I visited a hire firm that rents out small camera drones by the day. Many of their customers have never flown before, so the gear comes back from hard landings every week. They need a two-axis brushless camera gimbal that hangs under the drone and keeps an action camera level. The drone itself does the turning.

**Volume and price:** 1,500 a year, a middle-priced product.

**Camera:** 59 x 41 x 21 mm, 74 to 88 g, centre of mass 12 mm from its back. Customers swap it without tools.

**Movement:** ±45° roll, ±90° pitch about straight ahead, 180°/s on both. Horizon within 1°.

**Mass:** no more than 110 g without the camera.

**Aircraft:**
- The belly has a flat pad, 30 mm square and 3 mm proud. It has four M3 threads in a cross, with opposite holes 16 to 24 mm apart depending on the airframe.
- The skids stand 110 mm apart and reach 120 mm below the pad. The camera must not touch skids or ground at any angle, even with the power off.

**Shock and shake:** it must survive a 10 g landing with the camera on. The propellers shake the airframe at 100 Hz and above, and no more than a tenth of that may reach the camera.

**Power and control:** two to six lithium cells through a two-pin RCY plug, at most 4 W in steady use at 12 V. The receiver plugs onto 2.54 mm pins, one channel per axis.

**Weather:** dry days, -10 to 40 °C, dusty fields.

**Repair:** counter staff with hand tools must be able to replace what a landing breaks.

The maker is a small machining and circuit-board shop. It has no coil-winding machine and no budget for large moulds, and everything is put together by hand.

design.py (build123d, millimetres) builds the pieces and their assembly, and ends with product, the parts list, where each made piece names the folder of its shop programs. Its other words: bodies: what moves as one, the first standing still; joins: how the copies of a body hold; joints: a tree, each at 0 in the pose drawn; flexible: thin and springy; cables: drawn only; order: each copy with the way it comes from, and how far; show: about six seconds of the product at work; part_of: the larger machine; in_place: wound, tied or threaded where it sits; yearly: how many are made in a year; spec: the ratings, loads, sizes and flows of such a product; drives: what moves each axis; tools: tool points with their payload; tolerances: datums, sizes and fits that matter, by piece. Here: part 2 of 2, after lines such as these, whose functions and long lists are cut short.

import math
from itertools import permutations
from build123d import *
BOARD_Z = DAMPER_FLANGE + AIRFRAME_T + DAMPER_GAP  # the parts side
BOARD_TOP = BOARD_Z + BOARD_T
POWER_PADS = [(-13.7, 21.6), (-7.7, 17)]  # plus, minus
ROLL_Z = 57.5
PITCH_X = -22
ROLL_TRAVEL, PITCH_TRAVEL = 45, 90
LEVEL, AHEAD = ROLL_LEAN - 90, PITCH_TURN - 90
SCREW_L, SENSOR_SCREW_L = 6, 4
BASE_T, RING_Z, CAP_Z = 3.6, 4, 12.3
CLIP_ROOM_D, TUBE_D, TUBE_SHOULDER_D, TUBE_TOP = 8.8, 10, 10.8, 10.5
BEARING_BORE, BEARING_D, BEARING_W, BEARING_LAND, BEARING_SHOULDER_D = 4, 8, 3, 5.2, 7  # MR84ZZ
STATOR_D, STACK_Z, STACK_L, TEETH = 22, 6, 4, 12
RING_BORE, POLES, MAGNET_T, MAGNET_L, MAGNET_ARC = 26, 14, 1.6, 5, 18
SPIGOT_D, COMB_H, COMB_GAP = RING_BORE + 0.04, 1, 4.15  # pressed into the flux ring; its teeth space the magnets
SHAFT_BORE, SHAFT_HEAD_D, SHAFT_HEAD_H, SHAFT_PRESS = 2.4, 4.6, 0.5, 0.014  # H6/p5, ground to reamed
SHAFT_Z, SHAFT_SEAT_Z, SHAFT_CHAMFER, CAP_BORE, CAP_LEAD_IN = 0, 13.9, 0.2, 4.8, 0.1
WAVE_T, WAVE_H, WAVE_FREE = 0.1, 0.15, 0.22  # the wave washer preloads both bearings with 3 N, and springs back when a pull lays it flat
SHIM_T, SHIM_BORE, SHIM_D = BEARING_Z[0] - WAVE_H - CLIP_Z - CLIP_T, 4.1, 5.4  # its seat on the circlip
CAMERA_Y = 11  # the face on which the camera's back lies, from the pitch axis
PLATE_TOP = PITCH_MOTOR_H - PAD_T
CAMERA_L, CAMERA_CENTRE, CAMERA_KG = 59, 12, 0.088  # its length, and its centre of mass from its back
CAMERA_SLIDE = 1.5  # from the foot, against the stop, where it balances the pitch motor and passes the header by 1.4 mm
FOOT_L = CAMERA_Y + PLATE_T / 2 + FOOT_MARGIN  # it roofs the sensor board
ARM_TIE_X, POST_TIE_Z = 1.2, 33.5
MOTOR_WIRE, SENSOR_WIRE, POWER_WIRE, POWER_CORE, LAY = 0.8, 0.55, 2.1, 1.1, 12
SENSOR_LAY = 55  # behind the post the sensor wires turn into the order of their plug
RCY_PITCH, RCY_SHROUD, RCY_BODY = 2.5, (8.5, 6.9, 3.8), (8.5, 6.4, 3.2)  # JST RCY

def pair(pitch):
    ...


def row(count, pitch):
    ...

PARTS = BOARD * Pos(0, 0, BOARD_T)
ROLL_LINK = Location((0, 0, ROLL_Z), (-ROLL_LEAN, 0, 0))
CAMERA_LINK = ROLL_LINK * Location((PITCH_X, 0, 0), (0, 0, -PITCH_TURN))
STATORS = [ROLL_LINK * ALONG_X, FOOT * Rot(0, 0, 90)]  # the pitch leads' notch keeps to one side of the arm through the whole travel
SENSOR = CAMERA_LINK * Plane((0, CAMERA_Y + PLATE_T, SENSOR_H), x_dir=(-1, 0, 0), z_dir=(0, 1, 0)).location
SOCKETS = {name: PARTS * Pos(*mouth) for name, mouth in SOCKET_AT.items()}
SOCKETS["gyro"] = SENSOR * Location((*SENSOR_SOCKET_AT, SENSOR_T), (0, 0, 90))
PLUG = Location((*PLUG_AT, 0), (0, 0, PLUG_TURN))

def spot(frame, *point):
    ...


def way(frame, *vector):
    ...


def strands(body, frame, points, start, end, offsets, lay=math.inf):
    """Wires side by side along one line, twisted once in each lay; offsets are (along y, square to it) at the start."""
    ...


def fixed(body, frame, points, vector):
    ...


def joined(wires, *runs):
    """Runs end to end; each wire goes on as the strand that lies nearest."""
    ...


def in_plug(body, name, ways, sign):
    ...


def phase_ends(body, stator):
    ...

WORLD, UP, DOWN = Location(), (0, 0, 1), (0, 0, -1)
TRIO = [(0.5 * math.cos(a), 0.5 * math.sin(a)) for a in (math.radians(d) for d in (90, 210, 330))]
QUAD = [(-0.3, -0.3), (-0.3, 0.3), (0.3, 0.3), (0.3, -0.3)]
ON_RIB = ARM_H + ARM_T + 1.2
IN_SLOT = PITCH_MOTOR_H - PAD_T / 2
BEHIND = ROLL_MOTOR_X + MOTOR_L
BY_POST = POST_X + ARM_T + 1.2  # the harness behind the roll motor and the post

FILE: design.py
pitch_leads = joined(
    phase_ends("camera link", STATORS[1]),
    strands("camera link", STATORS[1], [(15.6, -1.3, 1.4), (16.8, -5, 2)], (1, -1, 0.1), (0, -1, 0.2), TRIO),
    strands("roll link", ROLL_LINK, [(-23, 20, 29), (-22, 19.3, 33.3), (-23, 17.4, 37.4), (-22.3, 14.8, 40.7), (-19, 10, 42), (-14.5, 6, 42), (-10, 3, 41.3), (-5.5, 0.5, 39),
                                     (-2, -0.8, 36.3), (ARM_TIE_X, -0.9, ON_RIB), (5, -0.9, ON_RIB + 0.3), (11, 0, 37.6), (15.5, 0.5, 37.7), (20.5, 0.5, 35), (25, 1, 29.8),
                                     (28.2, 2.5, 23), (BEHIND, 6.3, 16)], (0.6, 0, 0.8), (0.24, 0.45, -1), TRIO, LAY),
    strands("base", WORLD, [(BEHIND + 1.1, 1.5, 44), (27.3, 1.4, 40), (BY_POST, 1.2, POST_TIE_Z), (BY_POST, 2, 25), (26.5, 5, 17), (27.6, 7, 10.5), (25.7, 8.8, 6.5), (21, 10.3, 6.3)],
            (-0.15, -0.3, -1), (-1, 0.1, 0.3), TRIO),
    in_plug("base", "pitch", 3, -1))
sensor_run = joined(
    in_plug("camera link", "gyro", 4, 1),
    strands("camera link", CAMERA_LINK, [(1.4, FOOT_L + 0.9, IN_SLOT - 2), (0.2, FOOT_L - 1.2, IN_SLOT), (0, CAMERA_Y - 1, IN_SLOT), (0, 7, IN_SLOT)],
            (-0.5, 0, 1), (0, -1, 0), QUAD),
    strands("camera link", CAMERA_LINK, [(0, 2.5, IN_SLOT - 0.3), (0, 0, IN_SLOT + 2)], (0, -1, 0), UP, QUAD),
    strands("roll link", ROLL_LINK, [(PITCH_X, 0, 37.2), (PITCH_X + 0.8, 0, 39), (-19.3, 0, 39.8), (-14, 0, 39.8), (-8, 0.3, 39.6), (-3.5, 1.3, 37), (ARM_TIE_X, 1, ON_RIB),
                                     (5.5, 1, ON_RIB + 0.1), (11, 1.6, 36.2), (15.5, 2, 36.2), (20.3, 1, 32.8), (23.2, 0, 24.8), (27, 0.8, 18), (BEHIND + 0.7, 2.2, 13.3)],
            (0, 0, 1), (0.1, 0.15, -1), QUAD),
    strands("base", WORLD, [(BEHIND + 0.7, -0.1, 43.7), (27.2, -0.2, 39.8), (BY_POST - 0.2, -0.2, POST_TIE_Z), (BY_POST, -0.3, 25), (26.5, -0.5, 17), (27.4, -0.8, 10.8),
                            (25, -0.8, 7.9)], (-0.1, -0.1, -1), (-1, 0, 0), QUAD, SENSOR_LAY))
sensor_leads = [wire + pin for wire, pin in zip(sensor_run, in_plug("base", "sensor", 4, -1))]
roll_leads = joined(
    phase_ends("roll link", STATORS[0]),
    fixed("roll link", ROLL_LINK, [(13.6, y, 15.4) for y in row(3, 1.1)], (-1, 0, 0)),
    fixed("roll link", ROLL_LINK, [(10.8, y, 12) for y in row(3, 0.9)], (-0.15, 0, -1)),
    strands("roll link", ROLL_LINK, [(10.1, 0, 3.6), (14, 0, 0)], DOWN, (1, 0, 0), TRIO),
    strands("base", WORLD, [(BEHIND - 0.7, 0, ROLL_Z), (BEHIND + 1.85, 0, ROLL_Z - 1.05), (BEHIND + 2.9, -0.1, ROLL_Z - 3.6), (BEHIND + 3.4, -2, 47.5), (BEHIND + 2.8, -3, 42.8),
                            (29.8, -2.8, 41), (26.8, -2, 38.8), (BY_POST, -1.3, POST_TIE_Z), (BY_POST, -2.5, 25), (26.8, -7.5, 18.5), (28, -12, 12.3), (26.5, -13.3, 7.8), (21.5, -12.5, 7)],
            (1, 0, 0), (-1, 0.2, 0.15), TRIO),
    in_plug("base", "roll", 3, -1))
UNDER_BOARD = BOARD_Z - POWER_WIRE / 2
red_lead, black_lead = (
    strands("base", WORLD, [(x, -y, UNDER_BOARD), *run, spot(PLUG, 1, side, RCY_SHROUD[2] / 2)], start, way(PLUG, -1, 0, 0), [(0, 0)])[0]
    + fixed("base", PLUG, [(2 - RCY_BODY[0] / 2, side, RCY_SHROUD[2] / 2)], (-1, 0, 0))[0]
    for (x, y), side, start, run in zip(POWER_PADS, pair(RCY_PITCH)[::-1], [(0.6, -1, 0), (0.3, -1, 0)], [
        [(-11.3, -30.4, 7), (-11.2, -41, 5.5), (-13.7, -52.7, 4.3), (-20, -62, 3.6), (-33.2, -70.2, 3.3), (-47, -74.6, 3.3)],
        [(-7.4, -28.2, 5.5), (-10.2, -38.3, 2.3), (-17.7, -48, 1.2), (-33.2, -63, 1.1), (-47, -73.3, 1.1), (-55.4, -77.5, 1.4)]]))


# ---------------------------------------------------------------- bodies, joins and order

def copies(name, *numbers):
    return [f"{name}-{n}" for n in numbers]


def stator_parts(m):
    return {"base": f"Stator base-{m + 1}", "wound": [f"{part}-{m + 1}" for part in ("Stator core", "Slot insulation", "Winding")], "potting": f"Lead potting-{m + 1}",
            "rings": copies("Bearing outer ring", 2 * m + 1, 2 * m + 2), "screws": copies(("Roll motor screw", "Pitch motor screw")[m], 1, 2, 3, 4)}


def rotor_parts(m):
    return {"cap": f"Rotor cap-{m + 1}", "ring": f"Flux ring-{m + 1}", "shaft": f"Hollow shaft-{m + 1}", "shim": f"Shim-{m + 1}", "clip": f"Circlip-{m + 1}", "liner": f"Shaft liner-{m + 1}",
            "wave": f"Wave washer-{m + 1}", "rings": copies("Bearing inner ring", 2 * m + 1, 2 * m + 2), "magnets": copies("Magnet", *range(m * POLES + 1, (m + 1) * POLES + 1))}


def listed(parts):
    return [name for part in parts.values() for name in ([part] if isinstance(part, str) else part)]


def motor_joins(m):
    s, r = stator_parts(m), rotor_parts(m)
    return [*[[ring, s["base"], "press"] for ring in s["rings"]], [s["wound"][0], s["base"], "glue"], [s["potting"], s["base"], "glue"],
            [r["shaft"], r["cap"], "press"], [r["ring"], r["cap"], "press"], *[[magnet, r["ring"], "glue"] for magnet in r["magnets"]], [r["clip"], r["shaft"], "snap"]]


def put(names, frame, vector, travel):
    return {"put": names, "from": way(frame, *vector), "travel": travel}


def motor_steps(m, name):
    s, r, at = stator_parts(m), rotor_parts(m), STATORS[m]
    return [
        {"group": f"{name} rotor", "steps": [{"put": [r["cap"]]}, put([r["shaft"]], at, UP, 18), put([r["ring"]], at, DOWN, 15), put(r["magnets"], at, DOWN, 12)]},
        {"group": f"{name} motor", "steps": [
            {"put": [s["base"]]}, put([s["rings"][0], r["rings"][0]], at, DOWN, 8), put([s["rings"][1], r["rings"][1]], at, UP, 6),
            put(s["wound"], at, UP, 12), {"put": [s["potting"]], "in_place": "poured"},
            put([f"@{name} rotor"], at, UP, 16), put([r["wave"]], at, DOWN, 5), put([r["shim"]], at, DOWN, 5), put([r["clip"]], at, DOWN, 5),
            {"put": [r["liner"]], "in_place": "threaded"}]}]


BLACK_ALU = {"material": "aluminium 6061-T6", "finish": "black anodised"}
LAMINATE = {"material": "FR4"}  # bare glass-epoxy, routed with the boards
WOUND = "wound stator 2204, 12 teeth, epoxy coated, 100 turns of 0.14 mm, star, 14 ohm"
BLACK_SCREW = {"bought": f"ISO7045 M2x{SCREW_L}", "finish": "blackened steel"}
SUNK_SCREW = {"bought": f"ISO10642 M2x{SCREW_L}", "finish": "blackened steel"}
BEARING = {"bought": "ball bearing MR84ZZ 4 x 8 x 3", "material": "bearing steel", "finish": "steel"}
HEADER = "pin header 1x4, 2.54 mm pitch, angled above the bar"
RCY = "JST RCY power plug, 2 pins, 3 A"
STRAP = {"bought": "hook-and-loop strap 18 x 250", "material": "fabric"}
TIE = {"bought": "cable tie 2.5 x 100, nylon, 80 N", "material": "pa66", "finish": "black plastic", "grams": 0.1, "flexible": True}
NYLON = {"material": "pa66", "finish": "natural white nylon"}

CAMERA_AT = spot(CAMERA_LINK, 0, CAMERA_Y - CAMERA_CENTRE, PLATE_TOP - CAMERA_SLIDE - CAMERA_L / 2)

product = {
    "name": "Two-axis brushless camera gimbal",
    "yearly": 1500,
    "part_of": "camera drone",
    "pieces": {
        "Airframe plate": {"folder": "airframe_plate", "material": "aluminium 5052-H32", "finish": "black anodised"},
        "Damper": {"folder": "damper", "material": "silicone", "finish": "black rubber"},  # 40 Shore A
        "Controller board": {"folder": "controller_board", "material": "FR4", "finish": "#1a1a1c plastic"},
        "Sensor board": {"folder": "sensor_board", "material": "FR4", "finish": "#1a1a1c plastic"},
        "Roll post": {"folder": "roll_post", **BLACK_ALU},
        "Pitch arm": {"folder": "pitch_arm", **BLACK_ALU},
        "Camera plate": {"folder": "camera_plate", **BLACK_ALU},
        "Roll plate": {"folder": "roll_plate", **LAMINATE, "finish": "#1c1c1c plastic"},
        "Camera foot": {"folder": "camera_foot", **LAMINATE, "finish": "#1c1c1c plastic"},
        "Camera stop": {"folder": "camera_stop", **LAMINATE, "finish": "#1c1c1c plastic"},
        "Lens plate": {"folder": "lens_plate", **LAMINATE, "finish": "#2b322f plastic"},
        "Stator base": {"folder": "stator_base", **BLACK_ALU},
        "Rotor cap": {"folder": "rotor_cap", **BLACK_ALU},
        "Flux ring": {"folder": "flux_ring", "material": "mild steel S235", "finish": "blackened steel"},
        "Hollow shaft": {"folder": "hollow_shaft", "material": "stainless steel 303", "finish": "stainless steel"},
        "Shim": {"folder": "shim", "material": "brass C360", "finish": "brass"},
        "Stator core": {"bought": WOUND, "material": "electrical steel", "finish": "steel", "grams": 4.9},
        "Slot insulation": {"bought": WOUND, "material": "epoxy", "finish": "#1f7a4a plastic", "grams": 0.2},
        "Winding": {"bought": WOUND, "material": "copper", "finish": "copper", "grams": 2.6},
        "Lead potting": {"bought": "epoxy potting resin", "material": "epoxy", "finish": "#b9a64e plastic", "grams": 0.1},
        "Wave washer": {"bought": f"wave spring washer {SHIM_BORE} x {SHIM_D} x {WAVE_T}, free height {WAVE_FREE}, 3 N at {WAVE_H}", "material": "spring steel", "finish": "bright steel",
                        "grams": 0.008, "flexible": True},
        "Magnet": {"bought": "neodymium arc magnet N45SH, R13 x 1.6 x 5, 18 degrees", "material": "neodymium", "finish": "nickel", "grams": 0.23},
        "Bearing outer ring": {**BEARING, "grams": 0.4},
        "Bearing inner ring": {**BEARING, "grams": 0.16},
        "Circlip": {"bought": "shaft circlip DIN 471 4 x 0.4, groove 3.8 x 0.5", "material": "spring steel", "finish": "blackened spring steel", "grams": 0.043, "flexible": True},
        "Shaft liner": {"bought": "PTFE sleeving 2 x 2.4, 15 long", "material": "PTFE", "finish": "natural white plastic", "grams": 0.05, "flexible": True},
        "Roll motor screw": BLACK_SCREW,
        "Pitch motor screw": SUNK_SCREW,
        "Corner screw": {**BLACK_SCREW, "finish": "steel"},
        "Post screw": BLACK_SCREW,
        "Foot screw": SUNK_SCREW,
        "Stop screw": SUNK_SCREW,
        "Sensor screw": {"bought": f"ISO7045 M2x{SENSOR_SCREW_L}", "finish": "blackened steel"},
        "Header bar": {"bought": HEADER, "material": "pbt", "finish": "black plastic", "grams": 0.08},
        "Header pin": {"bought": HEADER, "material": "brass", "finish": "tin", "grams": 0.05},
        "Motor socket": {"bought": "JST SH socket SM03B-SRSS-TB, 3 ways, 1 A", **NYLON, "grams": 0.07},
        "Motor plug": {"bought": "JST SH plug SHR-03V-S-B, 3 ways, 1 A", **NYLON, "grams": 0.05},
        "Sensor socket": {"bought": "JST SH socket SM04B-SRSS-TB, 4 ways, 1 A", **NYLON, "grams": 0.08},
        "Sensor plug": {"bought": "JST SH plug SHR-04V-S-B, 4 ways, 1 A", **NYLON, "grams": 0.06},
        "Power plug": {"bought": RCY, "material": "pa66", "finish": "#f5330f plastic", "grams": 0.3},
        "Power contact": {"bought": RCY, "material": "brass", "finish": "tin", "grams": 0.08},
        "Strap loop tape": {**STRAP, "finish": "#0b62d6 fabric", "grams": 1.3},
        "Strap hook tape": {**STRAP, "finish": "black fabric", "grams": 0.4},
        "Arm tie": TIE,
        "Post tie": TIE,
    },
    # The rotor's two press fits carry the camera, and stay tight from -20 to 80 C.
    "tolerances": {
        "Rotor cap": {"general": "ISO 2768-mK", "features": [{"at": [SPIGOT_D / 2, 0, (TUBE_TOP + CAP_Z) / 2], "size": "js7"},
                                                             {"at": [BEARING_BORE / 2, 0, (TUBE_TOP + SHAFT_SEAT_Z) / 2], "size": "H6"}]},
        "Flux ring": {"general": "ISO 2768-mK", "features": [{"at": [RING_BORE / 2, 0, (TUBE_TOP + CAP_Z) / 2], "size": "JS7"}]},
        "Hollow shaft": {"general": "ISO 2768-mK", "features": [{"at": [(BEARING_BORE + SHAFT_PRESS) / 2, 0, (TUBE_TOP + SHAFT_SEAT_Z) / 2], "size": "js5"}]},
    },
    "bodies": {
        "base": ["Airframe plate-1", "Controller board-1", "Roll post-1", *listed(rotor_parts(0))],
        "roll link": [*listed(stator_parts(0)), "Roll plate-1", *copies("Corner screw", 1, 2), "Pitch arm-1", "Arm tie-1", *listed(rotor_parts(1))],
        "camera link": [*listed(stator_parts(1)), "Camera foot-1", "Camera plate-1", *copies("Foot screw", 1, 2), "Camera stop-1", *copies("Stop screw", 1, 2), "Sensor board-1", *copies("Sensor screw", 1, 2),
                        "Sensor socket-2", "Sensor plug-2", "Lens plate-1", "Strap loop tape-1", "Strap hook tape-1"],
    },
    "joins": [
        *motor_joins(0), *motor_joins(1),
        # Retaining compound goes on the collar only. A pull on the camera bears on circlip, shaft head, cap rim, collar and shoulder.
        ["Flux ring-1", "Roll post-1", "glue"], ["Flux ring-2", "Pitch arm-1", "glue"],
        *[[damper, plate, "snap"] for damper in copies("Damper", 1, 2, 3, 4) for plate in ("Airframe plate-1", "Controller board-1")],
        *[[part, "Controller board-1", "solder"] for part in (*copies("Header pin", 1, 2, 3, 4), "Motor socket-1", "Motor socket-2", "Sensor socket-1")],
        ["Sensor socket-2", "Sensor board-1", "solder"],
        *[[f"{kind} plug-{n}", f"{kind} socket-{n}", "press"] for kind in ("Motor", "Sensor") for n in (1, 2)],
        ["Arm tie-1", "Pitch arm-1", "tie"], ["Post tie-1", "Roll post-1", "tie"],
        # The strap's end is folded through the lens plate and welded to itself, and its two tapes are welded together
        ["Strap loop tape-1", "Lens plate-1", "sew"], ["Strap hook tape-1", "Strap loop tape-1", "sew"],
    ],
    # Roll works 45 degrees to each side of LEVEL; from there to 0 it is only parked. Neither joint has a stop, and both swing freely without power.
    "joints": [
        {"name": "roll", "type": "hinge", "on": "base", "moves": "roll link", "at": spot(STATORS[0], 0, 0, STACK_Z), "axis": [1, 0, 0],
         "range": [LEVEL - ROLL_TRAVEL, 0]},
        {"name": "pitch", "type": "hinge", "on": "roll link", "moves": "camera link", "at": spot(STATORS[1], 0, 0, STACK_Z), "axis": way(ROLL_LINK, *UP),
         "range": [AHEAD - PITCH_TRAVEL, AHEAD + PITCH_TRAVEL]},
    ],
    # Direct drive, 45 mN m per ampere (400 turns a phase, 7 pole pairs, 11 uWb a tooth): 0.35 A and 1.3 W all day.
    # The drivers chop at 0.35 A whatever the supply; a capacitor lets the processor raise that to 0.67 A, fading in 2 s. Weight and camera ask 3 mN m at most.
    "drives": [{"joint": joint, "by": [f"Winding-{m + 1}", f"Magnet-{m * POLES + 1}"], "rated": 0.016, "peak": 0.03, "speed": 180, "brake": False}
               for m, joint in enumerate(("roll", "pitch"))],
    "tools": [{"on": "Camera plate-1", "at": CAMERA_AT, "payload_kg": CAMERA_KG}],
    # VBAT: the aircraft's battery, 5 to 28 V; at 12 V, 0.24 A in use and 0.8 A at peak; red and black lead, through fuse F1 and diode D1.
    # +5V: step-down converter U4 from VBAT, 2 A; feeds processor U1, both lamps and the receiver header J2.
    # +3V3: regulator U5 from +5V, 0.6 A; feeds the sensor and sets the drivers' current limit.
    # Roll motor: driver U2 (DRV8935, 4.5 to 33 V), socket J3, three 30 AWG leads through its own hollow shaft. Pitch motor: driver U3, socket J4, three twisted 30 AWG leads.
    # Sensor MPU-6050: the I2C port of U1 through level shifters Q1 and Q2, socket J5, four 32 AWG wires through the pitch shaft.
    # They run pin for pin from J5 to the sensor board's J1: 1 ground, 2 clock, 3 data, 4 +3V3.
    # The pitch leads' loop from potting to tie is 68 mm long; their longest way, at the end of the travel, is 57.
    # The crimped contacts pass through the shafts first, and are then pushed into their plugs.
    # There is no brake, encoder, fan or stop button: pulling the power plug cuts both drives.
    "cables": [
        {"d": POWER_WIRE, "finish": "#f5401a rubber", "through": red_lead},
        {"d": POWER_WIRE, "finish": "black rubber", "through": black_lead},
        *[{"d": POWER_CORE, "finish": "tin", "through": [["base", [x, -y, z], UP] for z in (UNDER_BOARD, BOARD_TOP + 0.5)]} for x, y in POWER_PADS],
        *[{"d": MOTOR_WIRE, "finish": "black rubber", "through": wire} for wire in roll_leads + pitch_leads],
        *[{"d": SENSOR_WIRE, "finish": "black rubber", "through": wire} for wire in sensor_leads],
    ],
    "order": [
        *motor_steps(0, "roll"), *motor_steps(1, "pitch"),
        {"group": "sensor", "steps": [{"put": ["Sensor board-1"]}, put(["Sensor socket-2"], SENSOR, UP, 8), put(["Sensor plug-2"], SOCKETS["gyro"], (1, 0, 0), 5)]},
        {"group": "holder", "steps": [
            {"put": ["Camera plate-1"]}, put(["Camera foot-1"], CAMERA_LINK, UP, 10), put(copies("Foot screw", 1, 2), CAMERA_LINK, UP, 10),
            put(["Camera stop-1"], CAMERA_LINK, DOWN, 10), put(copies("Stop screw", 1, 2), CAMERA_LINK, DOWN, 10),
            put(["@sensor"], SENSOR, UP, 10), put(copies("Sensor screw", 1, 2), SENSOR, UP, 10)]},
        {"group": "pitch head", "steps": [
            {"put": ["Pitch arm-1"]}, put(["@pitch motor"], ROLL_LINK, UP, 20), put(["@holder"], ROLL_LINK, DOWN, 20),
            put(stator_parts(1)["screws"], ROLL_LINK, DOWN, 10)]},
        {"put": ["Controller board-1"]},
        put(["Header bar-1", *copies("Header pin", 1, 2, 3, 4)], PARTS, UP, 8),
        put(["Motor socket-1", "Motor socket-2", "Sensor socket-1"], PARTS, UP, 8),
        put(["Roll post-1"], WORLD, UP, 15), put(copies("Post screw", 1, 2), PARTS, UP, 10),
        put(["@roll motor"], STATORS[0], UP, 20), put(["Roll plate-1"], STATORS[0], DOWN, 15), put(stator_parts(0)["screws"], STATORS[0], DOWN, 10),
        put(["@pitch head"], ROLL_LINK, UP, 70), put(copies("Corner screw", 1, 2), STATORS[0], UP, 10),
        put(["Motor plug-1", "Motor plug-2", "Sensor plug-1"], WORLD, (1, 0, 0), 4),
        {"put": ["Arm tie-1", "Post tie-1"], "in_place": "tied"},
        put(["Power plug-1"], WORLD, UP, 10), put(copies("Power contact", 1, 2), PLUG, (1, 0, 0), 18),
        put(copies("Damper", 1, 2, 3, 4), WORLD, DOWN, 15), put(["Airframe plate-1"], WORLD, DOWN, 10),
        put(["Lens plate-1"], CAMERA_LINK, (0, -1, 0), 30),
        {"put": ["Strap loop tape-1"], "in_place": "threaded"}, {"put": ["Strap hook tape-1"], "in_place": "threaded"},
    ],
    "show": [
        {"move": {"pitch": AHEAD}, "seconds": 0.7},
        {"move": {"roll": LEVEL - ROLL_TRAVEL}, "seconds": 1.4},
        {"move": {"roll": LEVEL + ROLL_TRAVEL}, "seconds": 1},
        {"move": {"roll": LEVEL, "pitch": AHEAD + PITCH_TRAVEL}, "seconds": 1.2},
        {"move": {"pitch": AHEAD - 45}, "seconds": 1.2},
        {"move": {"pitch": AHEAD}, "seconds": 0.6},
    ],
    # The load is the camera in a landing of 10 g.
    "spec": {"grams": 99, "volts": 12, "watts": 2.9, "loads": [{"on": "Camera plate-1", "newtons": round(10 * 9.81 * CAMERA_KG, 1), "way": way(ROLL_LINK, 0, -1, 0), "at": CAMERA_AT}]},
}
